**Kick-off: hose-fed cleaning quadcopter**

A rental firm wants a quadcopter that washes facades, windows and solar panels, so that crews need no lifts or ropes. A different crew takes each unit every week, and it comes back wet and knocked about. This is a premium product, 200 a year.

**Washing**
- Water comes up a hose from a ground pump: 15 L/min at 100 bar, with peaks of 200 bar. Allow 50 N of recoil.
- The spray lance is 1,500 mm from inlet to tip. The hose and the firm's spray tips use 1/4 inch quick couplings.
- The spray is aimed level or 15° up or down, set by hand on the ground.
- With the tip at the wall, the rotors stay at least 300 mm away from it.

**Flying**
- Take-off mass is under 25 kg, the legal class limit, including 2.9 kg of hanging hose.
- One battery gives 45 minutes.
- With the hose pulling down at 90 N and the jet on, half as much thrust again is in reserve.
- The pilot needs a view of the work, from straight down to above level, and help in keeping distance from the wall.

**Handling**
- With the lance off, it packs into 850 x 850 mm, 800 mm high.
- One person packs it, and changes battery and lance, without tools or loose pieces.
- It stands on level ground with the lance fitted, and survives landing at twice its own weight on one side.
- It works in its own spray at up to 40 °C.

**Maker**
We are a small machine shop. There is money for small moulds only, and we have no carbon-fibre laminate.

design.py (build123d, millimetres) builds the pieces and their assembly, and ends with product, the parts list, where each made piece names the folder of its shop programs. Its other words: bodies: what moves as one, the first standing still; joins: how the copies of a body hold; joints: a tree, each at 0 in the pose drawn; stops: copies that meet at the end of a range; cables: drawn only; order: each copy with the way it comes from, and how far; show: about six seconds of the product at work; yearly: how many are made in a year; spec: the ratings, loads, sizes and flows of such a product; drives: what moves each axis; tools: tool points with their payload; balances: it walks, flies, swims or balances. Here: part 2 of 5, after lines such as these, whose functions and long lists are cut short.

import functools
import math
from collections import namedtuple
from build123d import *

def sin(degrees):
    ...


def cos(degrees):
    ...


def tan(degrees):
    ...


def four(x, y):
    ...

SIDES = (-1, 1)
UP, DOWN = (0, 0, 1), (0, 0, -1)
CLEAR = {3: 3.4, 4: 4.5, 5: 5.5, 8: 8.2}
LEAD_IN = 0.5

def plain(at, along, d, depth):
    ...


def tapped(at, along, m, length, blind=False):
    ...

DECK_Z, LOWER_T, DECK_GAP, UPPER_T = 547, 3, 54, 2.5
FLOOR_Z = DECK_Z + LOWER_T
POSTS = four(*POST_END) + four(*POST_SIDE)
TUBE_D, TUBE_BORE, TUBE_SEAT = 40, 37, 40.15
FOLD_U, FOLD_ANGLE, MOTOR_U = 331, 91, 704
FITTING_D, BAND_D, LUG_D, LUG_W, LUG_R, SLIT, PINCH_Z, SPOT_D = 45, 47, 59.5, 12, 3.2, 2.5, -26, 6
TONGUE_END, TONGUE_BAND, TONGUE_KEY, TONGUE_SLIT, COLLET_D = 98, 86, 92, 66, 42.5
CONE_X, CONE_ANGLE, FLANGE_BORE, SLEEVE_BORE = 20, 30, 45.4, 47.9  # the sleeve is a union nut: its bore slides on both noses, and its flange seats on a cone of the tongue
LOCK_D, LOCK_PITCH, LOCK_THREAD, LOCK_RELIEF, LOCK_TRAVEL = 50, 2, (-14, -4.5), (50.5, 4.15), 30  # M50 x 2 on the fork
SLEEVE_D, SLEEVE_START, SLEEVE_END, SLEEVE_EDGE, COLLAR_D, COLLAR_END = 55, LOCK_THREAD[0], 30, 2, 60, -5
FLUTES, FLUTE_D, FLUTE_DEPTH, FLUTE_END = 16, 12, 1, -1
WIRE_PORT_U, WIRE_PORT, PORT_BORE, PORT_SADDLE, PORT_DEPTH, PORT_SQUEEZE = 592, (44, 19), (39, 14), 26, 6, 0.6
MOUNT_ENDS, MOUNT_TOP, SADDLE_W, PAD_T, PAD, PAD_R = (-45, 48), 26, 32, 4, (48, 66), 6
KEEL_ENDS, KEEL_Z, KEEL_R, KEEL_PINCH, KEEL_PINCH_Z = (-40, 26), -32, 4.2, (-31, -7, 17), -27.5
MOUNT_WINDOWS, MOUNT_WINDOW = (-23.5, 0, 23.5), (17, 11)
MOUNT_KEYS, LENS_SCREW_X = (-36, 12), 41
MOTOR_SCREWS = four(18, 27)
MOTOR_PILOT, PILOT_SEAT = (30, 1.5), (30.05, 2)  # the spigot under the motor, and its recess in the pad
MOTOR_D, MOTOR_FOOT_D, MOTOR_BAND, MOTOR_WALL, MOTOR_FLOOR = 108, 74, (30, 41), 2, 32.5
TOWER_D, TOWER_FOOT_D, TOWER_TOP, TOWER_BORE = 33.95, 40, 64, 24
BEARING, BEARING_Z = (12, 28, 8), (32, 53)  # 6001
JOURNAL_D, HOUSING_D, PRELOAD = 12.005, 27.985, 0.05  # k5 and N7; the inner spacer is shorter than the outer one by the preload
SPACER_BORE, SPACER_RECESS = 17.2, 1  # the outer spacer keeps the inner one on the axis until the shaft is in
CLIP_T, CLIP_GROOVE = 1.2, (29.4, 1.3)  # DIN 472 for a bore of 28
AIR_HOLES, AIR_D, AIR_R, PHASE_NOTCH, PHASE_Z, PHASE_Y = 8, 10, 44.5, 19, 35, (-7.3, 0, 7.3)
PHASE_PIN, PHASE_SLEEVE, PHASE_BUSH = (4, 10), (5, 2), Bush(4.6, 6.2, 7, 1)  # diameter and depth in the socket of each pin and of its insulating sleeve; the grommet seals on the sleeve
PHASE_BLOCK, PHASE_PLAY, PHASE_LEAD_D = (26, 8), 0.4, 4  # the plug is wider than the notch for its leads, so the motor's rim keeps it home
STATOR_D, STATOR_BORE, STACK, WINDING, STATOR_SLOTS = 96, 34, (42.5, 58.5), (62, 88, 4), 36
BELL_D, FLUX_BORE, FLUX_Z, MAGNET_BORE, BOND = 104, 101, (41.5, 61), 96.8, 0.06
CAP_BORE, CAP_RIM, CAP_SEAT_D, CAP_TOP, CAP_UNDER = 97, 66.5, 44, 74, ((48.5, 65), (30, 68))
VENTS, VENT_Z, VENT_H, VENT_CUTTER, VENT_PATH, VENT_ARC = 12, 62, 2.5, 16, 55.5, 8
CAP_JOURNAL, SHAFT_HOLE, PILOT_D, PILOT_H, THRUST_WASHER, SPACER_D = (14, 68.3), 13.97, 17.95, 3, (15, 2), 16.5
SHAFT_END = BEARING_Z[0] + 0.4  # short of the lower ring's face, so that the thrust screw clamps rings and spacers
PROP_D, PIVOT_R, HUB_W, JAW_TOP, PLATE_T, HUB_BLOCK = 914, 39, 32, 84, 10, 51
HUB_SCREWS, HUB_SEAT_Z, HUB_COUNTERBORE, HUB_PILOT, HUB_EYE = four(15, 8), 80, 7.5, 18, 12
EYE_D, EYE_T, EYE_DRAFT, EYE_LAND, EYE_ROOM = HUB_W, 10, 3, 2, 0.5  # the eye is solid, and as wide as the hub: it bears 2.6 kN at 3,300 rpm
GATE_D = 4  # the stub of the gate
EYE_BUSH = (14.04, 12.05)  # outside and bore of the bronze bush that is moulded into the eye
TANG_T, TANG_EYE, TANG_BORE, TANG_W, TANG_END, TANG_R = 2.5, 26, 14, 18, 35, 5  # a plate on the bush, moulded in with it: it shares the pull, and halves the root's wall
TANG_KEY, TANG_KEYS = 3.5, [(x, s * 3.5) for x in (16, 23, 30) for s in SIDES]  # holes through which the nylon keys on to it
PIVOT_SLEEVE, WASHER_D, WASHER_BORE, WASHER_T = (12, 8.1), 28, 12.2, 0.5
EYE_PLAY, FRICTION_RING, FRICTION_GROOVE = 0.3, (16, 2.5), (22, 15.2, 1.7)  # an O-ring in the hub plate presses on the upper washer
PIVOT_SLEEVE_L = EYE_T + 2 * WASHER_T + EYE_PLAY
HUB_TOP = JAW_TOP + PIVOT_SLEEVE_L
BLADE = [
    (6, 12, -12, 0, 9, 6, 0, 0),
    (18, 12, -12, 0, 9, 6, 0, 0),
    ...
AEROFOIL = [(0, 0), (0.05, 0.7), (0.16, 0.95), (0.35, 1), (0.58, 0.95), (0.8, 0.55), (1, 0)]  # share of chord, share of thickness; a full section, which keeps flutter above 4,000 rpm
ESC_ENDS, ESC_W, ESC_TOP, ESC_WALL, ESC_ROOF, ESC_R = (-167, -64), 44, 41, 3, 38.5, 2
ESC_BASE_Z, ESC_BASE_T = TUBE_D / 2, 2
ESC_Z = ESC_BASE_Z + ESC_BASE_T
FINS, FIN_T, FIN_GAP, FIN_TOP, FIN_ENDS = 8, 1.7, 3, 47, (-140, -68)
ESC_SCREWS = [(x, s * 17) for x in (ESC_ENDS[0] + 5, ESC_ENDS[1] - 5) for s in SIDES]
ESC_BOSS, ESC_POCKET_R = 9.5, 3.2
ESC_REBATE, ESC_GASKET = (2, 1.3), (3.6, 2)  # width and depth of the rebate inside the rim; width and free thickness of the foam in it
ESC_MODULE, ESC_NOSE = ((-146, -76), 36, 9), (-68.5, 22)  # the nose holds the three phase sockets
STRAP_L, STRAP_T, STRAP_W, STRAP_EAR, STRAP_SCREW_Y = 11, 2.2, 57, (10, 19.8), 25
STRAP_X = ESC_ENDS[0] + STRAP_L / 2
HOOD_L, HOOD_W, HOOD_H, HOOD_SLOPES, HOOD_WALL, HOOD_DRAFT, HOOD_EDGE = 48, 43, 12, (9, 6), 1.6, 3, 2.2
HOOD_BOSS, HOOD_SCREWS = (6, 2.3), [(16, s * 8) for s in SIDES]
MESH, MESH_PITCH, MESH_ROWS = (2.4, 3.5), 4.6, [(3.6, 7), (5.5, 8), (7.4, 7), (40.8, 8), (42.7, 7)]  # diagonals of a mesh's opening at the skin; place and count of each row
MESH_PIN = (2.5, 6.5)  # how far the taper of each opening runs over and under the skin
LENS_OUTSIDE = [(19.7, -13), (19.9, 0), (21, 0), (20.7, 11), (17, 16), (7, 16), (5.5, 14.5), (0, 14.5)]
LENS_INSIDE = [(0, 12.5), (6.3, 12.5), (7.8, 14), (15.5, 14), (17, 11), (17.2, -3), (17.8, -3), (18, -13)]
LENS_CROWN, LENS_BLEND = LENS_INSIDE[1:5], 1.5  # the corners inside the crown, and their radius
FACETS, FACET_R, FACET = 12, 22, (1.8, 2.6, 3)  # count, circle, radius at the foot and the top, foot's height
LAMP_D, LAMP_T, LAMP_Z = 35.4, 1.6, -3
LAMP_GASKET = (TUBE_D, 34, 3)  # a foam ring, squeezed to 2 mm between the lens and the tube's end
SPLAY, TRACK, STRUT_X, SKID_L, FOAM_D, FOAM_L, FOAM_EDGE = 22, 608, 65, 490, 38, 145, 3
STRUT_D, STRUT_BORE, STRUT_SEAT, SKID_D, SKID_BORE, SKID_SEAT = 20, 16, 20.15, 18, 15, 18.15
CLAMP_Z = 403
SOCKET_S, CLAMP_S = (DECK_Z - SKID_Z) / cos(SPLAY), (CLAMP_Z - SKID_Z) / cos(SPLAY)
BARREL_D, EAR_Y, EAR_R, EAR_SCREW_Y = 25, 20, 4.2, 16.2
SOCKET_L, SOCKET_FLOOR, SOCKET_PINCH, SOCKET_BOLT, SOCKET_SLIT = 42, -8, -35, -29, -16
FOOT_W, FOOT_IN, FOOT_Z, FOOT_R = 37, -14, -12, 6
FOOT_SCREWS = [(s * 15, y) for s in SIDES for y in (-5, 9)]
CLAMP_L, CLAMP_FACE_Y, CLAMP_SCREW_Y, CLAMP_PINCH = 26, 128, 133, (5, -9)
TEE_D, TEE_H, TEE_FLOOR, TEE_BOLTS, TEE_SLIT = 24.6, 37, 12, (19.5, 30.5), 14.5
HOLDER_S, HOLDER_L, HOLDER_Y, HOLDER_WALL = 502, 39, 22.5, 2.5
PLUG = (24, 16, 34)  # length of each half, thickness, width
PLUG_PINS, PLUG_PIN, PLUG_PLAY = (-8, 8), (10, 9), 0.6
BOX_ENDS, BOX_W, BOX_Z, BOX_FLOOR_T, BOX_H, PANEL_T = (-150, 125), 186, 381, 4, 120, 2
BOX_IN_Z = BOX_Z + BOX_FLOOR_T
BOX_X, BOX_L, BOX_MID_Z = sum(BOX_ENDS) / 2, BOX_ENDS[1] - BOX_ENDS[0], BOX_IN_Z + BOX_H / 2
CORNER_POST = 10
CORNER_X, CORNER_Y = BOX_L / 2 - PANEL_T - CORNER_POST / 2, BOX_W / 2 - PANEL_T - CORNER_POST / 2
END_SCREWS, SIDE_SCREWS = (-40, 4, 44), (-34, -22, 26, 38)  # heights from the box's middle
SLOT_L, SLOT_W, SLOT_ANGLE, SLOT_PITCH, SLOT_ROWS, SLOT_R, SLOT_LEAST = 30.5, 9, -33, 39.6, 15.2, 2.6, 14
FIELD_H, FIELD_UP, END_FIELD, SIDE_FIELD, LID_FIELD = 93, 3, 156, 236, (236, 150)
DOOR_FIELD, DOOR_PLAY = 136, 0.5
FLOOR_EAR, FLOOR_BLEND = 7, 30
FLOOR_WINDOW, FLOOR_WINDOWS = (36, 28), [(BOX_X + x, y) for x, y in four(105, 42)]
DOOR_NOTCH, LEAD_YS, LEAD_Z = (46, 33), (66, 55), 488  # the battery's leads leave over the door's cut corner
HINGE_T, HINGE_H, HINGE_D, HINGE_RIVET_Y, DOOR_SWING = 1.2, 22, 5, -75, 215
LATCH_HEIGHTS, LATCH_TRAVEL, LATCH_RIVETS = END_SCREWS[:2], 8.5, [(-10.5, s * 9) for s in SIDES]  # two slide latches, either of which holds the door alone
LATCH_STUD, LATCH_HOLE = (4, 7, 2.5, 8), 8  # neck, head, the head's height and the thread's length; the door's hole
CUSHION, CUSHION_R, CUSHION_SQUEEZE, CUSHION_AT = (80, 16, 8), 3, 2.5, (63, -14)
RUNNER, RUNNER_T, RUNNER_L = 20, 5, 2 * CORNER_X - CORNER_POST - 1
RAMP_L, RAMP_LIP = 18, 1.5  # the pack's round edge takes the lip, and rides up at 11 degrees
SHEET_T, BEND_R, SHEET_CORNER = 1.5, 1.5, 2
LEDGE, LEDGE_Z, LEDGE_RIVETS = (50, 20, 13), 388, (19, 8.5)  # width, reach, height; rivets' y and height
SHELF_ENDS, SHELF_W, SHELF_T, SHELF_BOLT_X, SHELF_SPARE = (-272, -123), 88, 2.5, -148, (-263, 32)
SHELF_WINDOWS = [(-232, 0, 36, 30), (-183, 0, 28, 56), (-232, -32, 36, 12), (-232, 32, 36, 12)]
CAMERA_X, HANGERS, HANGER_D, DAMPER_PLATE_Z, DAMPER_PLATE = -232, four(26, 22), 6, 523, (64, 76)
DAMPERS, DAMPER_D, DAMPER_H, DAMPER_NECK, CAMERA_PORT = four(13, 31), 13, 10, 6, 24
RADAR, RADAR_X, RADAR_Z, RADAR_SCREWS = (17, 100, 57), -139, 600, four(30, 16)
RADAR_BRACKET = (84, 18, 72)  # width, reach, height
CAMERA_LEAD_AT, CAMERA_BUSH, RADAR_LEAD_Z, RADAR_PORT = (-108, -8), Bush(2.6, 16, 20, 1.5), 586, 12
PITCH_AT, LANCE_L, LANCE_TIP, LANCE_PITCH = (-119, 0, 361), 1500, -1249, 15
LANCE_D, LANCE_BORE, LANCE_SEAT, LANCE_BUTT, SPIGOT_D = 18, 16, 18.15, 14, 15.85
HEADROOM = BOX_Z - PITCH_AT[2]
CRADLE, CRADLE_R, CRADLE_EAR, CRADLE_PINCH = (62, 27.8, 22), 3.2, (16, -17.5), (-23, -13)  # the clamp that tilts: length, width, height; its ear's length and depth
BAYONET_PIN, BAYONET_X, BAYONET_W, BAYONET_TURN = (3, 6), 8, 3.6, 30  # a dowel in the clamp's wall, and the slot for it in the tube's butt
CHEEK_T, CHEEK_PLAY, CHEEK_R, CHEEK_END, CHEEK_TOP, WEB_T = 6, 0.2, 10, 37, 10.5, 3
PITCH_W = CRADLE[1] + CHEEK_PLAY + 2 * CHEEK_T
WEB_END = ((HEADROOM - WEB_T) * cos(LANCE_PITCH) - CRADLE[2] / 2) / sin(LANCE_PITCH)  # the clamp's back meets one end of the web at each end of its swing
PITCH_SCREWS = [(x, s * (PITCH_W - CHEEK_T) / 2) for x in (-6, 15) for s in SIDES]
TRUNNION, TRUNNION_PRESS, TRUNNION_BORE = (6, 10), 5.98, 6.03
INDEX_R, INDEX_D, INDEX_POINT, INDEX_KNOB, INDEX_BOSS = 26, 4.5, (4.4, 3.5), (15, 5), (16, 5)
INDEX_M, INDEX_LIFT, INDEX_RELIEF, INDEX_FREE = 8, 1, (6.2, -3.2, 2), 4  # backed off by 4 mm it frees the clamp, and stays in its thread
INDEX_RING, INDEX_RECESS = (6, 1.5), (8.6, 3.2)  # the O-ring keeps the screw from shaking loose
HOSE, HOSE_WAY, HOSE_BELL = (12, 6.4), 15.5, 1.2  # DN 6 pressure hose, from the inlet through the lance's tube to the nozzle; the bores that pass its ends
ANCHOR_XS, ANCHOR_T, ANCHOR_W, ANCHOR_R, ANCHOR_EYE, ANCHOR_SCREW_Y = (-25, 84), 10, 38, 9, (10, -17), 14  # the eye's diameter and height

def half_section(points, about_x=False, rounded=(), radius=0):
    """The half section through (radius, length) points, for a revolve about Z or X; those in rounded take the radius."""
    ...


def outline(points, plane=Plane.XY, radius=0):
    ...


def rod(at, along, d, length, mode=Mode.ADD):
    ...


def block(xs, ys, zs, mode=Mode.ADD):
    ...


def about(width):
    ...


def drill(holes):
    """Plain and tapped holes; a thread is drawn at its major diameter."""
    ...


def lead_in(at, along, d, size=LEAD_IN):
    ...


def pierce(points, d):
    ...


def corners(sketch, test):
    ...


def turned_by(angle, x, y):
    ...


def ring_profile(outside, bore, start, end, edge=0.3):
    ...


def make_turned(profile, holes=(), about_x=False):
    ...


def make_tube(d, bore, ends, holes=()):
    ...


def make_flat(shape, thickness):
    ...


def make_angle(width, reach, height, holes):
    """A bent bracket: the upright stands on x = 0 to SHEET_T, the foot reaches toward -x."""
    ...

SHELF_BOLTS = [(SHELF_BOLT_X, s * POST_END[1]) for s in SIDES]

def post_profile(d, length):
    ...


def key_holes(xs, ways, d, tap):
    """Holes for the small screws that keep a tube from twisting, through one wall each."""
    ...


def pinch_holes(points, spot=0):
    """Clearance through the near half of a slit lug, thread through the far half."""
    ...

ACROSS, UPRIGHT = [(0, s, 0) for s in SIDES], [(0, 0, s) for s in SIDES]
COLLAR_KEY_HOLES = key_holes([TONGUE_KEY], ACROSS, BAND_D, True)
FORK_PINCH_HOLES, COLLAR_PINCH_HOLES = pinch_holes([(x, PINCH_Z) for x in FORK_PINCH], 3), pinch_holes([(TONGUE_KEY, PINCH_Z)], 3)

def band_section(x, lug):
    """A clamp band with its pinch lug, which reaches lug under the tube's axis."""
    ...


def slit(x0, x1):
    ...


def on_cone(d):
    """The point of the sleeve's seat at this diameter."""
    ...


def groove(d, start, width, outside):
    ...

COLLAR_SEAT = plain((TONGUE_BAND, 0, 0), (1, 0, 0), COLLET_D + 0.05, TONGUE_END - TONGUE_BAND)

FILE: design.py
def make_tongue_collar():
    """Draws the tongue's slit end shut on the outer tube, and keeps the lock sleeve captive."""
    with BuildPart() as collar:
        extrude(band_section(TONGUE_BAND, LUG_D / 2), COLLAR_SEAT.depth, dir=(1, 0, 0))
        drill([COLLAR_SEAT] + COLLAR_PINCH_HOLES + COLLAR_KEY_HOLES)
        lead_in(COLLAR_SEAT.at, COLLAR_SEAT.along, COLLAR_SEAT.d)
        slit(TONGUE_BAND, TONGUE_END)
    return collar.part


SLEEVE_OUTSIDE = [(COLLAR_D / 2 - LEAD_IN, SLEEVE_START), (COLLAR_D / 2, SLEEVE_START + LEAD_IN), (COLLAR_D / 2, COLLAR_END), (SLEEVE_D / 2, COLLAR_END), (SLEEVE_D / 2, SLEEVE_END - SLEEVE_EDGE), (SLEEVE_D / 2 - SLEEVE_EDGE, SLEEVE_END)]
SLEEVE_INSIDE = [(LOCK_D / 2, SLEEVE_START), (LOCK_D / 2, LOCK_THREAD[1]), (SLEEVE_BORE / 2, LOCK_THREAD[1]), on_cone(SLEEVE_BORE), on_cone(FLANGE_BORE), (FLANGE_BORE / 2, SLEEVE_END)]
SLEEVE_FLUTES = [(SLEEVE_D / 2 + FLUTE_D / 2 - FLUTE_DEPTH, FLUTE_END), (COLLAR_D / 2 + FLUTE_D / 2 - FLUTE_DEPTH, SLEEVE_START)]


def make_lock_sleeve():
    """It screws onto the fork and draws the tongue against it, so that pin, stop faces and thread are all under load and the arm has no play."""
    with BuildPart() as sleeve:
        revolve(half_section(SLEEVE_OUTSIDE + SLEEVE_INSIDE[::-1], True), Axis.X)
        rod((LOCK_THREAD[1], 0, 0), (1, 0, 0), *LOCK_RELIEF, Mode.SUBTRACT)
        for circle, start in SLEEVE_FLUTES:
            with BuildSketch(Plane.YZ.offset(start)):
                with PolarLocations(circle, FLUTES):
                    Circle(FLUTE_D / 2)
            extrude(amount=SLEEVE_END - start, mode=Mode.SUBTRACT)
    return sleeve.part


def mount_section():
    """The extrusion: tube seat, saddle with the motor's pad, and the keel for the pinch screws."""
    with BuildSketch(Plane.YZ.offset(MOUNT_ENDS[0])) as section:
        Circle(FITTING_D / 2)
        Rectangle(SADDLE_W, MOUNT_TOP, align=(Align.CENTER, Align.MIN))
        Rectangle(LUG_W, -KEEL_Z, align=(Align.CENTER, Align.MAX))
        with Locations((0, MOUNT_TOP)):
            Rectangle(PAD[1], PAD_T, align=(Align.CENTER, Align.MAX))
        Circle(TUBE_SEAT / 2, mode=Mode.SUBTRACT)
    return section.sketch


def pad_plan():
    with BuildSketch(Plane.XY.offset(MOUNT_TOP - PAD_T)) as plan:
        RectangleRounded(*PAD, PAD_R)
        Rectangle(4 * PAD[0], SADDLE_W)
        fillet(corners(plan, lambda x, y: abs(abs(x) - PAD[0] / 2) + abs(abs(y) - SADDLE_W / 2) < 1e-6), PAD_R)
    return plan.sketch


def keel_side():
    """The keel seen from the side, and all that lies above it."""
    foot, (x0, x1), (e0, e1) = -FITTING_D / 2, KEEL_ENDS, MOUNT_ENDS
    with BuildSketch(Plane.XZ) as side:
        Polygon((e0 - 5, foot), (x0, foot), (x0, KEEL_Z), (x1, KEEL_Z), (x1, foot), (e1 + 5, foot), (e1 + 5, PAD[0]), (e0 - 5, PAD[0]), align=None)
        fillet(corners(side, lambda x, z: e0 < x < e1), KEEL_R)
    return side.sketch


MOUNT_KEY_HOLES, MOUNT_LENS_HOLES = key_holes(MOUNT_KEYS, ACROSS, FITTING_D, True), key_holes([LENS_SCREW_X], ACROSS, FITTING_D, True)
MOUNT_PINCH_HOLES = pinch_holes([(x, KEEL_PINCH_Z) for x in KEEL_PINCH])
MOUNT_PAD_HOLES = [plain((x, y, MOUNT_TOP), DOWN, CLEAR[4], PAD_T) for x, y in MOTOR_SCREWS]
MOUNT_PILOT_HOLE = plain((0, 0, MOUNT_TOP), DOWN, *PILOT_SEAT)


def make_motor_mount():
    with BuildPart() as mount:
        extrude(mount_section(), MOUNT_ENDS[1] - MOUNT_ENDS[0], dir=(1, 0, 0))
        block(MOUNT_ENDS, about(PAD[1]), (MOUNT_TOP - PAD_T, MOUNT_TOP), Mode.SUBTRACT)
        extrude(pad_plan(), PAD_T, dir=UP)
        for end, way in zip(MOUNT_ENDS, SIDES):
            split(bisect_by=Plane((end, 0, 0), z_dir=(-way, 0, 0)), keep=Keep.TOP)
        extrude(keel_side(), PAD[1], both=True, mode=Mode.INTERSECT)
        with BuildSketch(Plane.XZ):
            with Locations(*[(x, 0) for x in MOUNT_WINDOWS]):
                SlotOverall(*MOUNT_WINDOW, rotation=90)
        extrude(amount=FITTING_D, both=True, mode=Mode.SUBTRACT)
        slit(*MOUNT_ENDS)
        drill(MOUNT_KEY_HOLES + MOUNT_LENS_HOLES + MOUNT_PINCH_HOLES + MOUNT_PAD_HOLES + [MOUNT_PILOT_HOLE])
        lead_in(*MOUNT_PILOT_HOLE[:3])
    return mount.part


# ================================================================ motor
BEARING_TOP = BEARING_Z[1] + BEARING[2]
BASE_BOTTOM = MOUNT_TOP - MOTOR_PILOT[1]
BASE_PILOT = [(MOTOR_PILOT[0] / 2 - 0.3, BASE_BOTTOM), (MOTOR_PILOT[0] / 2, BASE_BOTTOM + 0.3), (MOTOR_PILOT[0] / 2, MOUNT_TOP)]
BASE_OUTSIDE = [(MOTOR_FOOT_D / 2, MOUNT_TOP), (MOTOR_FOOT_D / 2, MOTOR_BAND[0]), (MOTOR_D / 2 - 1, MOTOR_BAND[0]), (MOTOR_D / 2, MOTOR_BAND[0] + 1), (MOTOR_D / 2, MOTOR_BAND[1]),
                (TOWER_FOOT_D / 2, MOTOR_BAND[1]), (TOWER_FOOT_D / 2, STACK[0]), (TOWER_D / 2, STACK[0]), (TOWER_D / 2, TOWER_TOP - LEAD_IN), (TOWER_D / 2 - LEAD_IN, TOWER_TOP)]
BASE_INSIDE = [(HOUSING_D / 2 + LEAD_IN, TOWER_TOP), (HOUSING_D / 2, TOWER_TOP - LEAD_IN), (HOUSING_D / 2, BEARING_Z[0]), (TOWER_BORE / 2, BEARING_Z[0]), (TOWER_BORE / 2, BASE_BOTTOM)]
BASE_HOLES = [tapped((x, y, MOTOR_FLOOR), DOWN, 4, MOTOR_FLOOR - MOUNT_TOP) for x, y in MOTOR_SCREWS]
BASE_AIR_HOLES = [plain((*turned_by(360 * (k + 0.5) / AIR_HOLES, AIR_R, 0), MOTOR_FLOOR), DOWN, AIR_D, MOTOR_FLOOR - MOTOR_BAND[0]) for k in range(AIR_HOLES)]


def make_motor_base():
    with BuildPart() as base:
        revolve(half_section(BASE_PILOT + BASE_OUTSIDE + BASE_INSIDE))
        revolve(half_section(groove(TOWER_FOOT_D, MOTOR_FLOOR, MOTOR_BAND[1] - MOTOR_FLOOR, MOTOR_D - 2 * MOTOR_WALL)), mode=Mode.SUBTRACT)
        rod((0, 0, BEARING_TOP), UP, *CLIP_GROOVE, Mode.SUBTRACT)
        block((-MOTOR_D, -TOWER_FOOT_D), about(PHASE_NOTCH), (MOTOR_FLOOR, MOTOR_BAND[1]), Mode.SUBTRACT)
        drill(BASE_HOLES + BASE_AIR_HOLES)
    return base.part


CAP_OUTSIDE = [((FLUX_BORE - BOND) / 2 - LEAD_IN, STACK[1]), ((FLUX_BORE - BOND) / 2, STACK[1] + LEAD_IN), ((FLUX_BORE - BOND) / 2, FLUX_Z[1]), (BELL_D / 2, FLUX_Z[1]), (BELL_D / 2, CAP_RIM), (CAP_SEAT_D / 2, CAP_TOP)]
CAP_INSIDE = [(CAP_BORE / 2, STACK[1]), *CAP_UNDER, (SHAFT_HOLE / 2, CAP_UNDER[1][1]), (SHAFT_HOLE / 2, CAP_TOP)]
CAP_HOLES = [tapped((x, y, CAP_TOP), DOWN, 4, CAP_TOP - CAP_UNDER[1][1]) for x, y in HUB_SCREWS]


def make_rotor_cap():
    with BuildPart() as cap:
        revolve(half_section(CAP_OUTSIDE + CAP_INSIDE[::-1]))
        with BuildSketch(Plane.XY.offset(VENT_Z)):
            with PolarLocations(0, VENTS):
                SlotArc(Edge.make_circle(VENT_PATH, start_angle=0, end_angle=VENT_ARC), VENT_CUTTER)
        extrude(amount=VENT_H, dir=UP, mode=Mode.SUBTRACT)
        drill(CAP_HOLES)
    return cap.part


FLUX_PROFILE = ring_profile(BELL_D, FLUX_BORE, *FLUX_Z)
SPACER_Z = (BEARING_Z[0] + BEARING[2], BEARING_Z[1])
SPACER_RIB = (SPACER_Z[0] + SPACER_RECESS, SPACER_Z[1] - SPACER_RECESS)
BEARING_SPACER_PROFILE = [(TOWER_BORE / 2, SPACER_Z[0]), *ring_profile(BEARING[1] - 0.2, TOWER_BORE, *SPACER_Z)[1:5], (TOWER_BORE / 2, SPACER_Z[1]),
                          (TOWER_BORE / 2, SPACER_RIB[1]), (SPACER_BORE / 2, SPACER_RIB[1]), (SPACER_BORE / 2, SPACER_RIB[0]), (TOWER_BORE / 2, SPACER_RIB[0])]
INNER_SPACER_PROFILE = ring_profile(SPACER_D, BEARING[0] + 0.1, SPACER_Z[0] + PRELOAD, SPACER_Z[1])
SHAFT_SPACER_PROFILE = ring_profile(SPACER_D, BEARING[0] + 0.1, BEARING_TOP, CAP_UNDER[1][1])
THRUST_Z = BEARING_Z[0] + PRELOAD


def shaft_profile(stock=0):
    """The journal for the bearings, a larger step for the cap, and the hub's pilot; stock is left on all three for grinding."""
    journal, seat, pilot, step, top = JOURNAL_D / 2 + stock, CAP_JOURNAL[0] / 2 + stock, PILOT_D / 2 + stock, CAP_JOURNAL[1], CAP_TOP + PILOT_H
    return [(0, SHAFT_END), (JOURNAL_D / 2 - LEAD_IN, SHAFT_END), (journal, SHAFT_END + 1), (journal, step), (seat - 0.3, step), (seat, step + LEAD_IN), (seat, CAP_TOP), (pilot, CAP_TOP),
            (pilot, top - LEAD_IN), (PILOT_D / 2 - LEAD_IN, top), (0, top)]


SHAFT_HOLE_M5 = tapped((0, 0, SHAFT_END), UP, 5, 12, blind=True)


def make_flux_ring():
    return make_turned(FLUX_PROFILE)


def make_bearing_spacer():
    return make_turned(BEARING_SPACER_PROFILE)


def make_inner_spacer():
    return make_turned(INNER_SPACER_PROFILE)


def make_shaft_spacer():
    return make_turned(SHAFT_SPACER_PROFILE)


def make_motor_shaft():
    return make_turned(shaft_profile(), [SHAFT_HOLE_M5])


PHASE_FACE = ESC_ENDS[1] + PHASE_BUSH.t
PHASE_BACK = -MOTOR_D / 2 - PHASE_PLAY
PHASE_SOCKETS = [plain((ESC_NOSE[0], y, PHASE_Z), (-1, 0, 0), d, depth) for y in PHASE_Y for d, depth in (PHASE_SLEEVE, (PHASE_PIN[0], PHASE_SLEEVE[1] + PHASE_PIN[1] + 1))]


def make_stator():
    inner, outer, overhang = WINDING
    with BuildPart() as stator:
        with BuildSketch(Plane.XY.offset(STACK[0])):
            Circle(STATOR_D / 2)
            Circle(STATOR_BORE / 2, mode=Mode.SUBTRACT)
            with PolarLocations(STATOR_D / 2, STATOR_SLOTS):
                Rectangle(STATOR_D - outer - 2, 2.5, mode=Mode.SUBTRACT)
            with PolarLocations((STATOR_BORE + inner) / 4, 6):
                Circle(4, mode=Mode.SUBTRACT)
        extrude(amount=STACK[1] - STACK[0])
        revolve(half_section(ring_profile(outer, inner, STACK[0] - overhang, STACK[1] + overhang, 2)))
    return stator.part


def make_phase_plug():
    """Moulded onto the motor's three leads; its bare pins lie wholly inside the controller's sockets."""
    reach = PHASE_FACE - ESC_NOSE[0] + PHASE_SLEEVE[1]
    with BuildPart() as plug:
        with BuildSketch(Plane.YZ.offset(PHASE_FACE)):
            with Locations((0, PHASE_Z)):
                RectangleRounded(*PHASE_BLOCK, 2)
        extrude(amount=PHASE_BACK - PHASE_FACE)
        for y in PHASE_Y:
            rod((PHASE_FACE, y, PHASE_Z), (-1, 0, 0), PHASE_SLEEVE[0], reach)
            rod((PHASE_FACE, y, PHASE_Z), (-1, 0, 0), PHASE_PIN[0], reach + PHASE_PIN[1])
    return plug.part


# ================================================================ propeller
HUB_HOLES = [plain((x, y, HUB_TOP), DOWN, HUB_COUNTERBORE, HUB_TOP - HUB_SEAT_Z) for x, y in HUB_SCREWS]
HUB_HOLES += [plain((x, y, HUB_SEAT_Z), DOWN, CLEAR[4], HUB_SEAT_Z - CAP_TOP) for x, y in HUB_SCREWS]
HUB_HOLES += [tapped((s * PIVOT_R, 0, JAW_TOP), DOWN, 8, JAW_TOP - CAP_TOP) for s in SIDES]
HUB_PILOT_HOLE = plain((0, 0, HUB_TOP), DOWN, HUB_PILOT, HUB_TOP - CAP_TOP)
HUB_PLATE_HOLES = [plain((x, 0, HUB_TOP + PLATE_T), DOWN, d, PLATE_T) for x, d in ((-PIVOT_R, CLEAR[8]), (PIVOT_R, CLEAR[8]), (0, HUB_EYE))]


def make_hub():
    with BuildPart() as hub:
        with BuildSketch(Plane.XY.offset(CAP_TOP)):
            SlotCenterToCenter(2 * PIVOT_R, HUB_W)
        extrude(amount=JAW_TOP - CAP_TOP)
        with BuildSketch(Plane.XY.offset(JAW_TOP)):
            Rectangle(HUB_BLOCK, HUB_W)
            pierce([(s * PIVOT_R, 0) for s in SIDES], EYE_D + 2 * EYE_ROOM)
        extrude(amount=HUB_TOP - JAW_TOP)
        drill(HUB_HOLES + [HUB_PILOT_HOLE])
        lead_in((0, 0, CAP_TOP), UP, HUB_PILOT)
    return hub.part


def make_hub_plate():
    with BuildPart() as plate:
        with BuildSketch(Plane.XY.offset(HUB_TOP)):
            SlotCenterToCenter(2 * PIVOT_R, HUB_W)
        extrude(amount=PLATE_T)
        drill(HUB_PLATE_HOLES)
        with BuildSketch(Plane.XY.offset(HUB_TOP)):
            with Locations(*[(s * PIVOT_R, 0) for s in SIDES]):
                Circle(FRICTION_GROOVE[0] / 2)
                Circle(FRICTION_GROOVE[1] / 2, mode=Mode.SUBTRACT)
        extrude(amount=FRICTION_GROOVE[2], mode=Mode.SUBTRACT)
    return plate.part


def pivot_sleeve_profile(stock=0):
    """Stock is left on the outside for grinding; the chamfers run on through it."""
    r, b, edge, top = PIVOT_SLEEVE[0] / 2, PIVOT_SLEEVE[1] / 2, 0.2, PIVOT_SLEEVE_L
    return [(b + edge, 0), (r - edge, 0), (r + stock, edge + stock), (r + stock, top - edge - stock), (r - edge, top), (b + edge, top), (b, top - edge), (b, edge)]


def make_pivot_sleeve():
    """The blade's bush turns on it. The bolt clamps it between hub and plate with 15 N m, which puts 190 MPa on its ends."""
    return make_turned(pivot_sleeve_profile())


def blade_line(row, side):
    """Points from the leading to the trailing edge on the upper face (1), the lower face (-1) or the camber line (0)."""
    x, lead, trail, pitch, thick, edge, camber, rise = row
    spots = [(lead + (trail - lead) * s, s, f) for s, f in AEROFOIL]
    return [Vector(x, y, rise + y * tan(pitch) + 4 * camber * s * (1 - s) + side * (edge + (thick - edge) * f) / 2) for y, s, f in spots]


def blade_curve(points):
    return Edge.make_spline(points, parameters=[math.sqrt(s) + s for s, _ in AEROFOIL])


def blade_section(row):
    upper, lower = blade_line(row, 1), blade_line(row, -1)
    return Wire([blade_curve(upper), Edge.make_line(upper[-1], lower[-1]), blade_curve(lower), Edge.make_line(lower[0], upper[0])])


@functools.cache
def blade_body():
    return Solid.make_loft([blade_section(row) for row in BLADE])


@functools.cache
def solid_blade():
    r, rim = EYE_D / 2, EYE_D / 2 - (EYE_T - EYE_LAND) / 2 * tan(EYE_DRAFT)
    with BuildPart() as blade:
        add(blade_body())
        revolve(half_section([(0, -EYE_T / 2), (rim, -EYE_T / 2), (r, -EYE_LAND / 2), (r, EYE_LAND / 2), (rim, EYE_T / 2), (0, EYE_T / 2)]))
        rod((-r, 0, 0), (1, 0, 0), GATE_D, GATE_D)
    return blade.part


def tang_outline(bore=TANG_BORE):
    with BuildSketch() as outline:
        Circle(TANG_EYE / 2)
        Rectangle(TANG_END, TANG_W, align=(Align.MIN, Align.CENTER))
        fillet(corners(outline, lambda x, y: x > 0 and abs(y) > 1), TANG_R)
        pierce([(0, 0)], bore)
        pierce(TANG_KEYS, TANG_KEY)
    return outline.sketch


def make_blade_tang():
    with BuildPart() as tang:
        extrude(tang_outline(), TANG_T / 2, both=True)
    return tang.part


def make_blade_ccw():
    with BuildPart() as blade:
        add(solid_blade())
        Cylinder(EYE_BUSH[0] / 2, 2 * EYE_T, mode=Mode.SUBTRACT)
        add(make_blade_tang(), mode=Mode.SUBTRACT)
    return blade.part


def make_blade_bush():
    return make_ring(*EYE_BUSH, *about(EYE_T))


def make_blade_cw():
    with BuildPart() as blade:
        add(make_blade_ccw())
        mirror(about=Plane.XZ, mode=Mode.REPLACE)
    return blade.part


# ================================================================ speed controller and lamp
ESC_X, ESC_L = sum(ESC_ENDS) / 2, ESC_ENDS[1] - ESC_ENDS[0]
FIN_Y = [(k - (FINS - 1) / 2) * (FIN_T + FIN_GAP) for k in range(FINS)]
ESC_SCREW_HOLES = [tapped((x, y, ESC_Z), UP, 3, 8, blind=True) for x, y in ESC_SCREWS]
ESC_HOOD_HOLES = [plain((ESC_ENDS[0] + x, y, ESC_ROOF), UP, 3.1, ESC_TOP - ESC_ROOF) for x, y in HOOD_SCREWS]
ESC_PHASE_HOLES = [plain((ESC_ENDS[1], y, PHASE_Z), (-1, 0, 0), PHASE_BUSH.hole, ESC_WALL + 1) for y in PHASE_Y]


def controller_pocket(grow=0):
    with BuildSketch() as pocket:
        with Locations((ESC_X, 0)):
            Rectangle(ESC_L - 2 * ESC_WALL, ESC_W - 2 * ESC_BOSS)
            Rectangle(ESC_L - 2 * ESC_BOSS, ESC_W - 2 * ESC_WALL)
        fillet(pocket.vertices(), ESC_POCKET_R)
        if grow:
            offset(amount=grow)
    return pocket.sketch


def make_controller_case():
    """The rim seats on the base, and so sets the gasket's squeeze. The silicone that bonds the controller in also seals the hood's two screws."""
    with BuildPart() as case:
        with BuildSketch(Plane.XY.offset(ESC_Z)):
            with Locations((ESC_X, 0)):
                RectangleRounded(ESC_L, ESC_W, ESC_R)
        extrude(amount=ESC_TOP - ESC_Z)
        for grow, depth in ((0, ESC_ROOF - ESC_Z), ESC_REBATE):
            extrude(Pos(0, 0, ESC_Z) * controller_pocket(grow), depth, dir=UP, mode=Mode.SUBTRACT)
        for y in FIN_Y:
            block(FIN_ENDS, (y - FIN_T / 2, y + FIN_T / 2), (ESC_TOP, FIN_TOP))
        drill(ESC_SCREW_HOLES + ESC_HOOD_HOLES + ESC_PHASE_HOLES)
    return case.part


def controller_gasket_outline():
    return controller_pocket(ESC_GASKET[0] / 2) - controller_pocket(-ESC_GASKET[0] / 2)


def make_controller_gasket():
    return make_flat(controller_gasket_outline(), ESC_GASKET[1])


def make_speed_controller():
    (start, end), width, height = ESC_MODULE
    with BuildPart() as module:
        with BuildSketch(Plane.XY.offset(ESC_ROOF)):
            with Locations(((start + end) / 2, 0)):
                RectangleRounded(end - start, width, 3)
        extrude(amount=-height)
        block((end, ESC_NOSE[0]), about(ESC_NOSE[1]), (ESC_ROOF - height, ESC_ROOF))
        drill(PHASE_SOCKETS)
    return module.part


STRAP_SCREWS = [(STRAP_X, s * STRAP_SCREW_Y) for s in SIDES]


def controller_base_outline():
    """Carries the case on the tube; its two fingers reach under the motor's pad. The slot is wider than the grommet's bore, so the leads touch only rubber."""
    x0, x1, sx = ESC_ENDS[0], MOUNT_ENDS[0] - 1, MOTOR_SCREWS[1][0]
    half = [(x0, STRAP_W / 2), (x0 + STRAP_L, STRAP_W / 2), (x0 + STRAP_L + 4, ESC_W / 2), (x1 - 8, ESC_W / 2), (sx - 10, PAD[1] / 2), (sx + 6, PAD[1] / 2),
            (sx + 6, SADDLE_W / 2 + 0.5), (x1, SADDLE_W / 2 + 0.5)]
    with BuildSketch() as shape:
        add(outline(half + [(x, -y) for x, y in reversed(half)], radius=1.5))
        pierce(ESC_SCREWS + STRAP_SCREWS, CLEAR[3])
        pierce(MOTOR_SCREWS[:2], CLEAR[4])
        with Locations((WIRE_PORT_U - MOTOR_U, 0)):
            SlotOverall(*(size + 2 * LEAD_IN for size in PORT_BORE), mode=Mode.SUBTRACT)
    return shape.sketch


def make_controller_base():
    return make_flat(controller_base_outline(), ESC_BASE_T)


STRAP_HOLES = [tapped((0, s * STRAP_SCREW_Y, STRAP_EAR[1]), DOWN, 3, 6.5, blind=True) for s in SIDES]


def make_controller_strap():
    r, (low, high) = TUBE_D / 2, STRAP_EAR
    with BuildPart() as strap:
        with BuildSketch(Plane.YZ) as section:
            Circle(r + STRAP_T)
            Polygon((r + STRAP_T, 0), (STRAP_W / 2, low), (STRAP_W / 2, high), (-STRAP_W / 2, high), (-STRAP_W / 2, low), (-r - STRAP_T, 0), align=None)
            fillet(corners(section, lambda y, z: abs(z) < 1e-6), STRAP_L)
            Circle(r, mode=Mode.SUBTRACT)
            Rectangle(TUBE_D, TUBE_D, align=(Align.CENTER, Align.MIN), mode=Mode.SUBTRACT)
        extrude(amount=STRAP_L / 2, both=True)
        drill(STRAP_HOLES)
    return strap.part


def hood_body(sink=0):
    """x from the case's inner end, z from its top."""
    with BuildPart() as body:
        for z in (0, HOOD_H - sink):
            ends = [slope * z / HOOD_H + sink * math.hypot(1, slope / HOOD_H) for slope in HOOD_SLOPES]
            with BuildSketch(Plane.XY.offset(z)):
                with Locations((ends[0], 0)):
                    Rectangle(HOOD_L - sum(ends), HOOD_W - 2 * (sink + z * tan(HOOD_DRAFT)), align=(Align.MIN, Align.CENTER))
        loft(ruled=True)
        fillet(body.edges().filter_by(lambda e: e.center().Z > 1), HOOD_EDGE - sink)
    return body.part


def hood_openings():
    """The staggered mesh in both slopes; its openings narrow inward with the hood's draft."""
    over, under = MESH_PIN
    with BuildPart() as openings:
        for x, count in MESH_ROWS:
            skin = HOOD_H * min(x / HOOD_SLOPES[0], 1, (HOOD_L - x) / HOOD_SLOPES[1])
            with BuildSketch(Plane.XY.offset(skin - under)):
                with Locations((x, 0)):
                    with GridLocations(0, MESH_PITCH, 1, count):
                        Polygon((MESH[0] / 2, 0), (0, MESH[1] / 2), (-MESH[0] / 2, 0), (0, -MESH[1] / 2))
                offset(amount=-under * tan(HOOD_DRAFT))
            extrude(amount=under + over, taper=-HOOD_DRAFT)
    return openings.part


def hood_mouth():
    with BuildPart() as mouth:
        with BuildSketch():
            with Locations((HOOD_L - HOOD_SLOPES[1] / 2, 0)):
                Rectangle(2 * HOOD_SLOPES[1], 2 * FIN_Y[-1] + FIN_T + 1.5)
        extrude(amount=FIN_TOP - ESC_TOP + 0.5, taper=1)
    return mouth.part


def make_controller_hood():
    with BuildPart() as hood:
        add(hood_body())
        add(hood_body(HOOD_WALL), mode=Mode.SUBTRACT)
        with Locations(*HOOD_SCREWS):
            Cone(HOOD_BOSS[0] / 2, HOOD_BOSS[0] / 2 + 0.2, HOOD_H - 1, align=(Align.CENTER, Align.CENTER, Align.MIN))
            Cone(HOOD_BOSS[1] / 2 + 0.05, HOOD_BOSS[1] / 2 - 0.05, HOOD_H - HOOD_WALL - 1.5, align=(Align.CENTER, Align.CENTER, Align.MIN), mode=Mode.SUBTRACT)
        add([hood_openings(), hood_mouth()], mode=Mode.SUBTRACT)
    return hood.part


LENS_HOLES = [plain((s * TUBE_D / 2, 0, LENS_SCREW_X - MOUNT_ENDS[1]), (-s, 0, 0), 3.1, 3) for s in SIDES]

def make_lamp_lens(holes=LENS_HOLES):
    """The set screws' points stand in the two holes, bedded in sealant, and don't press on the plastic."""
    foot, top, start = FACET
    with BuildPart() as lens:
        revolve(half_section(LENS_OUTSIDE + LENS_INSIDE, rounded=LENS_CROWN, radius=LENS_BLEND))
        with Locations((0, 0, start)):
            with PolarLocations(FACET_R, FACETS):
                Cone(foot, top, LENS_OUTSIDE[4][1] - start, align=(Align.CENTER, Align.CENTER, Align.MIN), mode=Mode.SUBTRACT)
        drill(holes)
    return lens.part


def make_lamp_gasket():
    return make_ring(*LAMP_GASKET[:2], 0, LAMP_GASKET[2])


def make_lamp_board():
    with BuildPart() as board:
        rod((0, 0, 0), UP, LAMP_D, LAMP_T)
    return board.part


# ================================================================ landing gear
def level(y, z):
    """A level and plumb offset from a point on the strut, in the strut's own y and z."""
    return turned_by(-SPLAY, y, z)


PLUMB = (0, *level(0, 1))


def ear_holes(z):
    """The pinch screw through the slit ear of a strut fitting."""
    return [plain((-LUG_W / 2, EAR_SCREW_Y, z), (1, 0, 0), CLEAR[3], LUG_W / 2), tapped((SLIT / 2, EAR_SCREW_Y, z), (1, 0, 0), 3, (LUG_W - SLIT) / 2)]


def cross_hole(z, d, along=(1, 0, 0)):
    return plain((-along[0] * d / 2, -along[1] * d / 2, z), along, 3.1, d)


def barrel_section(z, inward=0):
    with BuildSketch(Plane.XY.offset(z)) as section:
        Circle(BARREL_D / 2)
        with Locations((0, (EAR_Y - inward) / 2)):
            Rectangle(LUG_W, EAR_Y + inward)
        fillet(corners(section, lambda x, y: abs(abs(x) - LUG_W / 2) < 1e-6 and abs(y) < BARREL_D / 2), EAR_R)
    return section.sketch


def ear_slit(z0, z1):
    with BuildSketch(Plane.XZ) as cut:
        with Locations((0, (z0 + z1) / 2)):
            SlotCenterToCenter(z1 - z0, SLIT, rotation=90)
    extrude(cut.sketch, EAR_Y, dir=(0, 1, 0), mode=Mode.SUBTRACT)


SOCKET_HOLES = ear_holes(SOCKET_PINCH) + [cross_hole(SOCKET_BOLT, BARREL_D)]
SOCKET_FOOT_HOLES = [tapped((x, *level(y, 0)), tuple(-v for v in PLUMB), 3, (level(y, 0)[1] - FOOT_Z) / cos(SPLAY) + 1) for x, y in FOOT_SCREWS]
SOCKET_SEAT = plain((0, 0, -SOCKET_L), UP, STRUT_SEAT, SOCKET_L + SOCKET_FLOOR)


def make_leg_socket():
    """The origin lies on the strut's axis, in the lower plate's underside."""
    with BuildPart() as socket:
        with BuildSketch(Plane.XY.offset(FOOT_Z)):
            with Locations((0, (EAR_Y + FOOT_IN) / 2)):
                RectangleRounded(FOOT_W, EAR_Y - FOOT_IN, FOOT_R)
        extrude(amount=-2 * FOOT_Z)
        split(bisect_by=Plane((0, 0, 0), z_dir=PLUMB), keep=Keep.BOTTOM)
        extrude(barrel_section(-SOCKET_L), SOCKET_L + FOOT_Z, dir=UP)
        drill([SOCKET_SEAT] + SOCKET_HOLES + SOCKET_FOOT_HOLES)
        lead_in(SOCKET_SEAT.at, UP, STRUT_SEAT)
        ear_slit(-SOCKET_L, SOCKET_SLIT)
    return socket.part


CLAMP_Y = TRACK / 2 - CLAMP_S * sin(SPLAY)
CLAMP_CORNER = level(CLAMP_FACE_Y - CLAMP_Y, BOX_IN_Z - CLAMP_Z)
CLAMP_SIDE = [(EAR_Y, -CLAMP_L / 2), (EAR_Y, CLAMP_L / 2), (CLAMP_CORNER[0] + (CLAMP_L / 2 - CLAMP_CORNER[1]) * tan(SPLAY), CLAMP_L / 2), CLAMP_CORNER,
              (CLAMP_CORNER[0] + (CLAMP_L / 2 + CLAMP_CORNER[1]) / tan(SPLAY), -CLAMP_L / 2)]
CLAMP_HOLES = [hole for z in CLAMP_PINCH for hole in ear_holes(z)] + [cross_hole(-2, BARREL_D)]
CLAMP_FLOOR_HOLE = tapped((0, *level(CLAMP_SCREW_Y - CLAMP_Y, BOX_IN_Z - CLAMP_Z)), PLUMB, 4, 9, blind=True)
CLAMP_SEAT = plain((0, 0, CLAMP_L / 2), DOWN, STRUT_SEAT, CLAMP_L)


def make_tray_clamp():
    with BuildPart() as clamp:
        extrude(barrel_section(-CLAMP_L / 2, -CLAMP_CORNER[0]), CLAMP_L, dir=UP)
        extrude(outline(CLAMP_SIDE, Plane.YZ), BARREL_D, both=True, mode=Mode.INTERSECT)
        drill([CLAMP_SEAT, CLAMP_FLOOR_HOLE] + CLAMP_HOLES)
        lead_in(CLAMP_SEAT.at, DOWN, STRUT_SEAT)
        ear_slit(-CLAMP_L, CLAMP_L)
    return clamp.part


TEE_SEAT, TEE_SKID_SEAT = plain((0, 0, TEE_H), DOWN, STRUT_SEAT, TEE_H - TEE_FLOOR), plain((BARREL_D / 2, 0, 0), (-1, 0, 0), SKID_SEAT, BARREL_D)
TEE_HOLES = [cross_hole(z, TEE_D, (0, -1, 0)) for z in TEE_BOLTS]


def make_tee():
    """Bonded on the skid; the two cross bolts draw its slit barrel shut on the strut."""
    with BuildPart() as tee:
        with BuildSketch(Plane.YZ):
            Circle(BARREL_D / 2)
            Rectangle(BARREL_D, TEE_FLOOR, align=(Align.CENTER, Align.MIN))
        extrude(amount=BARREL_D / 2, both=True)
        split(bisect_by=Plane.XY.offset(TEE_FLOOR), keep=Keep.BOTTOM)
        rod((0, 0, TEE_FLOOR), UP, TEE_D, TEE_H - TEE_FLOOR)
        drill([TEE_SEAT, TEE_SKID_SEAT] + TEE_HOLES)
        lead_in(TEE_SEAT.at, DOWN, STRUT_SEAT)
        lead_in(TEE_SKID_SEAT.at, TEE_SKID_SEAT.along, SKID_SEAT)
        with BuildSketch(Plane.YZ):
            with Locations((0, (TEE_SLIT + TEE_H) / 2)):
                SlotCenterToCenter(TEE_H - TEE_SLIT, SLIT, rotation=90)
        extrude(amount=TEE_D, both=True, mode=Mode.SUBTRACT)
    return tee.part


STRUT_ENDS = (TEE_FLOOR, SOCKET_S + SOCKET_FLOOR)
STRUT_HOLES = [plain((z, STRUT_D / 2, 0), (0, -1, 0), 3.1, STRUT_D) for z in TEE_BOLTS]
STRUT_HOLES += [plain((z, 0, STRUT_D / 2), DOWN, 3.1, STRUT_D) for z in (CLAMP_S + CLAMP_HOLES[-1].at[2], SOCKET_S + SOCKET_BOLT)]


def make_strut():
    return make_tube(STRUT_D, STRUT_BORE, STRUT_ENDS, STRUT_HOLES)


def make_skid():
    return make_tube(SKID_D, SKID_BORE, about(SKID_L))


FOAM_END = [(SKID_D / 2, FOAM_L / 2), (FOAM_D / 2 - FOAM_EDGE, FOAM_L / 2), (FOAM_D / 2, FOAM_L / 2 - FOAM_EDGE)]


def make_skid_sleeve():
    return make_turned(FOAM_END + [(r, -x) for r, x in reversed(FOAM_END)], about_x=True)


HOLDER_HOLE = plain((EAR_SCREW_Y, -LUG_W / 2, 0), (0, 1, 0), CLEAR[3], LUG_W)


def make_plug_holder():
    """A slit collar on the strut, with a pocket for the aircraft's half of the battery plug."""
    length, thick, width = PLUG
    with BuildPart() as holder:
        rod((0, 0, -HOLDER_L / 2), UP, BARREL_D, HOLDER_L)
        block(about(length), (STRUT_D / 4, HOLDER_Y + thick / 2 + HOLDER_WALL), about(HOLDER_L))
        block((0, EAR_Y), about(LUG_W), about(HOLDER_L / 2))
        rod((0, 0, -HOLDER_L / 2), UP, STRUT_D, HOLDER_L, Mode.SUBTRACT)
        with BuildSketch(Plane.YZ):
            with Locations((HOLDER_Y + PLUG_PLAY / 2, 0)):
                RectangleRounded(thick + PLUG_PLAY, width + PLUG_PLAY, 3)
        extrude(amount=length, both=True, mode=Mode.SUBTRACT)
        block((0, EAR_Y), about(1.5), about(HOLDER_L), Mode.SUBTRACT)
        drill([HOLDER_HOLE])
    return holder.part


# ================================================================ battery box
@functools.cache
def slot_field(width, height):
    """Slanted slots in staggered rows, cut off with round corners at the edge of their field."""
    centres = [turned_by(SLOT_ANGLE, (i + j % 2 / 2) * SLOT_PITCH, j * SLOT_ROWS) for i in range(-5, 6) for j in range(-10, 11)]
    with BuildSketch() as cores:
        with Locations(*[(x, y) for x, y in centres if abs(x) < (width + SLOT_L) / 2 and abs(y) < (height + SLOT_L) / 2]):
            SlotOverall(SLOT_L - 2 * SLOT_R, SLOT_W - 2 * SLOT_R, rotation=SLOT_ANGLE)
        Rectangle(width - 2 * SLOT_R, height - 2 * SLOT_R, mode=Mode.INTERSECT)
    return Sketch([Face(core.outer_wire().offset_2d(SLOT_R)) for core in cores.faces() if core.area > SLOT_LEAST])


def make_panel(size, field, holes, field_at=(0, FIELD_UP), notch=None):
    """Seen from outside: x to the right, y up, z = 0 on the inner face."""
    slots = (Pos(*field_at) * slot_field(*field)).faces()
    with BuildPart() as panel:
        with BuildSketch():
            RectangleRounded(*size, 1)
            if notch:
                slots = [s for s in slots if s.distance_to(notch) > 4]
                add(notch, mode=Mode.SUBTRACT)
            add(slots, mode=Mode.SUBTRACT)
            for d, points in holes.items():
                pierce(points, d)
        extrude(amount=PANEL_T)
    return panel.part


FRONT_HOLES = {CLEAR[3]: [(s * CORNER_Y, z) for s in SIDES for z in END_SCREWS], 3.1: [(s * LEDGE_RIVETS[0], LEDGE_Z + LEDGE_RIVETS[1] - BOX_MID_Z) for s in SIDES]}
SIDE_HOLES = {CLEAR[3]: [(s * CORNER_X, z) for s in SIDES for z in SIDE_SCREWS]}
LATCHES = [(CORNER_Y, z) for z in LATCH_HEIGHTS]
DOOR_HINGE_RIVETS, DOOR_LATCH_RIVETS = [(HINGE_RIVET_Y, z) for z in SIDE_SCREWS], [(x + u, y + v) for x, y in LATCHES for u, v in LATCH_RIVETS]
DOOR_HOLES = {LATCH_HOLE: LATCHES, 3.1: DOOR_HINGE_RIVETS + DOOR_LATCH_RIVETS}
LID_HOLES = {CLEAR[3]: four(CORNER_X, CORNER_Y)}


def make_front_panel():
    return make_panel((BOX_W, BOX_H), (END_FIELD, FIELD_H), FRONT_HOLES, (0, FIELD_UP + 1))


def make_side_panel():
    return make_panel((BOX_L - 2 * PANEL_T, BOX_H), (SIDE_FIELD, FIELD_H), SIDE_HOLES)


def make_door():
    with BuildSketch() as notch:
        with Locations(DOOR_NOTCH):
            RectangleRounded(BOX_W, BOX_H, 6, align=Align.MIN)
    return make_panel((BOX_W, BOX_H - 2 * DOOR_PLAY), (DOOR_FIELD, FIELD_H), DOOR_HOLES, notch=notch.sketch)


def make_box_lid():
    return make_panel((BOX_L, BOX_W), LID_FIELD, LID_HOLES, (0, 0))


CORNERS = [(BOX_X + x, y) for x, y in four(CORNER_X, CORNER_Y)]
FORK_SCREWS, ANCHOR_SCREWS = [(PITCH_AT[0] + x, y) for x, y in PITCH_SCREWS], [(x, s * ANCHOR_SCREW_Y) for x in ANCHOR_XS for s in SIDES]
FLOOR_HOLES = {CLEAR[3]: CORNERS + FORK_SCREWS, CLEAR[4]: four(STRUT_X, CLAMP_SCREW_Y) + ANCHOR_SCREWS}


def make_box_floor():
    with BuildPart() as floor:
        with BuildSketch() as plan:
            with Locations((BOX_X, 0)):
                RectangleRounded(BOX_L, BOX_W, 1)
            with Locations(*[(s * STRUT_X, 0) for s in SIDES]):
                SlotCenterToCenter(2 * CLAMP_SCREW_Y, 2 * FLOOR_EAR, rotation=90)
            fillet(corners(plan, lambda x, y: abs(x) < STRUT_X + 2 * FLOOR_EAR and abs(abs(y) - BOX_W / 2) < 1e-6), FLOOR_BLEND)
            with Locations(*FLOOR_WINDOWS):
                RectangleRounded(*FLOOR_WINDOW, 8, mode=Mode.SUBTRACT)
            for d, points in FLOOR_HOLES.items():
                pierce(points, d)
        extrude(amount=BOX_FLOOR_T)
    return floor.part


CORNER_END_HOLES = [tapped((0, 0, s * BOX_H / 2), (0, 0, -s), 3, 8.5, blind=True) for s in SIDES]
CORNER_CROSS_HOLES = [tapped((-CORNER_POST / 2, 0, z), (1, 0, 0), 3, CORNER_POST) for z in END_SCREWS]
CORNER_CROSS_HOLES += [tapped((0, -CORNER_POST / 2, z), (0, 1, 0), 3, CORNER_POST) for z in SIDE_SCREWS]


def make_corner_post():
    with BuildPart() as post:
        Box(CORNER_POST, CORNER_POST, BOX_H)
        drill(CORNER_END_HOLES + CORNER_CROSS_HOLES)
    return post.part


def make_runner():
    """An angle on which the battery slides in; the origin lies on its heel."""
    with BuildPart() as runner:
        extrude(outline([(0, 0), (RUNNER, 0), (RUNNER, RUNNER_T), (RUNNER_T, RUNNER_T), (RUNNER_T, RUNNER), (0, RUNNER)], Plane.YZ), RUNNER_L / 2, both=True)
        for s in SIDES:
            ramp = [(s * RUNNER_L / 2, RAMP_LIP), (s * RUNNER_L / 2, RUNNER_T), (s * (RUNNER_L / 2 - RAMP_L), RUNNER_T)]
            extrude(outline(ramp, Plane.XZ.offset(-RUNNER_T)), RUNNER - RUNNER_T, dir=(0, 1, 0), mode=Mode.SUBTRACT)
    return runner.part


def make_cushion():
    with BuildPart() as cushion:
        with BuildSketch():
            RectangleRounded(*CUSHION[:2], CUSHION_R)
        extrude(amount=CUSHION[2])
    return cushion.part


LEDGE_HOLES = [plain((0, s * LEDGE_RIVETS[0], LEDGE_RIVETS[1]), (1, 0, 0), 3.1, SHEET_T) for s in SIDES]
RADAR_BRACKET_HOLES = [plain((0, y, RADAR_Z - FLOOR_Z + z), (1, 0, 0), CLEAR[3], SHEET_T) for y, z in RADAR_SCREWS]
RADAR_BRACKET_HOLES += [plain((x - RADAR_X, y, 0), UP, CLEAR[3], SHEET_T) for x, y in SHELF_BOLTS]
RADAR_BRACKET_HOLES += [plain((0, 0, RADAR_LEAD_Z - FLOOR_Z), (1, 0, 0), RADAR_PORT, SHEET_T)]


def make_front_ledge():
    return make_angle(*LEDGE, LEDGE_HOLES)


def make_radar_bracket():
    return make_angle(*RADAR_BRACKET, RADAR_BRACKET_HOLES)


# ================================================================ camera mount
SHELF_HOLES = {CLEAR[3]: SHELF_BOLTS + POSTS[:2] + [(CAMERA_X + x, y) for x, y in HANGERS] + [(SHELF_SPARE[0], s * SHELF_SPARE[1]) for s in SIDES]}
DAMPER_PLATE_HOLES = {CLEAR[3]: HANGERS, DAMPER_NECK: DAMPERS}
HANGER_L = DECK_Z - SHELF_T - DAMPER_PLATE_Z - PANEL_T
HANGER_HOLE = plain((0, 0, HANGER_L), DOWN, 3.2, HANGER_L)


def make_shelf():
    with BuildPart() as shelf:
        with BuildSketch():
            with Locations((sum(SHELF_ENDS) / 2, 0)):
                RectangleRounded(SHELF_ENDS[1] - SHELF_ENDS[0], SHELF_W, 3)
            for x, y, length, width in SHELF_WINDOWS:
                with Locations((x, y)):
                    RectangleRounded(length, width, 4, mode=Mode.SUBTRACT)
            pierce(SHELF_HOLES[CLEAR[3]], CLEAR[3])
        extrude(amount=SHELF_T)
    return shelf.part


def make_damper_plate():
    with BuildPart() as plate:
        with BuildSketch():
            RectangleRounded(*DAMPER_PLATE, 10)
            Circle(CAMERA_PORT / 2, mode=Mode.SUBTRACT)
            for d, points in DAMPER_PLATE_HOLES.items():
                pierce(points, d)
        extrude(amount=PANEL_T)
    return plate.part


def make_hanger():
    return make_turned(post_profile(HANGER_D, HANGER_L), [HANGER_HOLE])


# ================================================================ lance
BOSS_Y = PITCH_W / 2 + INDEX_BOSS[1]
PITCH_PIN_HOLE = plain((0, PITCH_W / 2, 0), (0, -1, 0), TRUNNION_PRESS, PITCH_W)
PITCH_LOCK_HOLE = tapped((INDEX_R, BOSS_Y, 0), (0, -1, 0), INDEX_M, BOSS_Y - CRADLE[1] / 2)
PITCH_LOCK_RECESS = plain(PITCH_LOCK_HOLE.at, PITCH_LOCK_HOLE.along, *INDEX_RECESS)
PITCH_TOP_HOLES = [tapped((x, y, HEADROOM), DOWN, 3, 9, blind=True) for x, y in PITCH_SCREWS]


def pitch_fork_side():
    web = HEADROOM - WEB_T
    with BuildSketch(Plane.XZ) as side:
        Polygon((-WEB_END, HEADROOM), (-WEB_END, web), (-CHEEK_R, web), (-CHEEK_R, -CHEEK_R), (CHEEK_END, -CHEEK_R), (CHEEK_END, CHEEK_TOP), (WEB_END, CHEEK_TOP), (WEB_END, HEADROOM), align=None)
        fillet(corners(side, lambda x, z: z < 0 or x > WEB_END + 1), CHEEK_R)
        fillet(corners(side, lambda x, z: math.dist((x, z), (-CHEEK_R, web)) < 1e-6 or math.dist((x, z), (WEB_END, CHEEK_TOP)) < 1e-6), CRADLE_R)
    return side.sketch


def make_pitch_fork():
    with BuildPart() as fork:
        extrude(pitch_fork_side(), PITCH_W / 2, both=True)
        rod((INDEX_R, PITCH_W / 2, 0), (0, 1, 0), *INDEX_BOSS)
        block((-WEB_END, CHEEK_END), about(CRADLE[1] + CHEEK_PLAY), (-CHEEK_R, HEADROOM - WEB_T), Mode.SUBTRACT)
        drill([PITCH_PIN_HOLE, PITCH_LOCK_HOLE, PITCH_LOCK_RECESS] + PITCH_TOP_HOLES)
        lead_in(*PITCH_LOCK_RECESS[:3])
        for s in SIDES:
            lead_in((0, s * PITCH_W / 2, 0), (0, -s, 0), TRUNNION_PRESS)
    return fork.part


CRADLE_SEAT = plain((-CRADLE[0] / 2, 0, 0), (1, 0, 0), LANCE_SEAT, CRADLE[0] / 2 + LANCE_BUTT)
CRADLE_WAY = plain((CRADLE[0] / 2, 0, 0), (-1, 0, 0), HOSE_WAY, CRADLE[0] / 2 - LANCE_BUTT)
CRADLE_PIN_HOLE = plain((0, CRADLE[1] / 2, 0), (0, -1, 0), TRUNNION_BORE, CRADLE[1])
CRADLE_PINCH_HOLES = [plain((CRADLE_PINCH[0], CRADLE[1] / 2, CRADLE_PINCH[1]), (0, -1, 0), CLEAR[4], (CRADLE[1] + SLIT) / 2),
                      tapped((CRADLE_PINCH[0], -CRADLE[1] / 2, CRADLE_PINCH[1]), (0, 1, 0), 4, (CRADLE[1] - SLIT) / 2)]
BAYONET_PIN_HOLE = plain((BAYONET_X, -CRADLE[1] / 2, 0), (0, 1, 0), BAYONET_PIN[0] - 0.02, BAYONET_PIN[1])
INDEX_HOLES = [plain((INDEX_R * cos(a), CRADLE[1] / 2, INDEX_R * sin(a)), (0, -1, 0), INDEX_D, INDEX_POINT[1] + 1) for a in (-LANCE_PITCH, 0, LANCE_PITCH)]


def lance_clamp_side():
    (length, _, height), (ear, foot) = CRADLE, CRADLE_EAR
    with BuildSketch(Plane.XZ) as side:
        x, z = length / 2, height / 2
        Polygon((-x, z), (-x, foot), (ear - x, foot), (ear - x - z - foot, -z), (x, -z), (x, z), align=None)
        fillet(corners(side, lambda u, w: abs(u) < x - 1 and w > foot + 1), CHEEK_R)
        fillet(corners(side, lambda u, w: abs(u) > x - 1 or w < foot + 1), CRADLE_R)
    return side.sketch
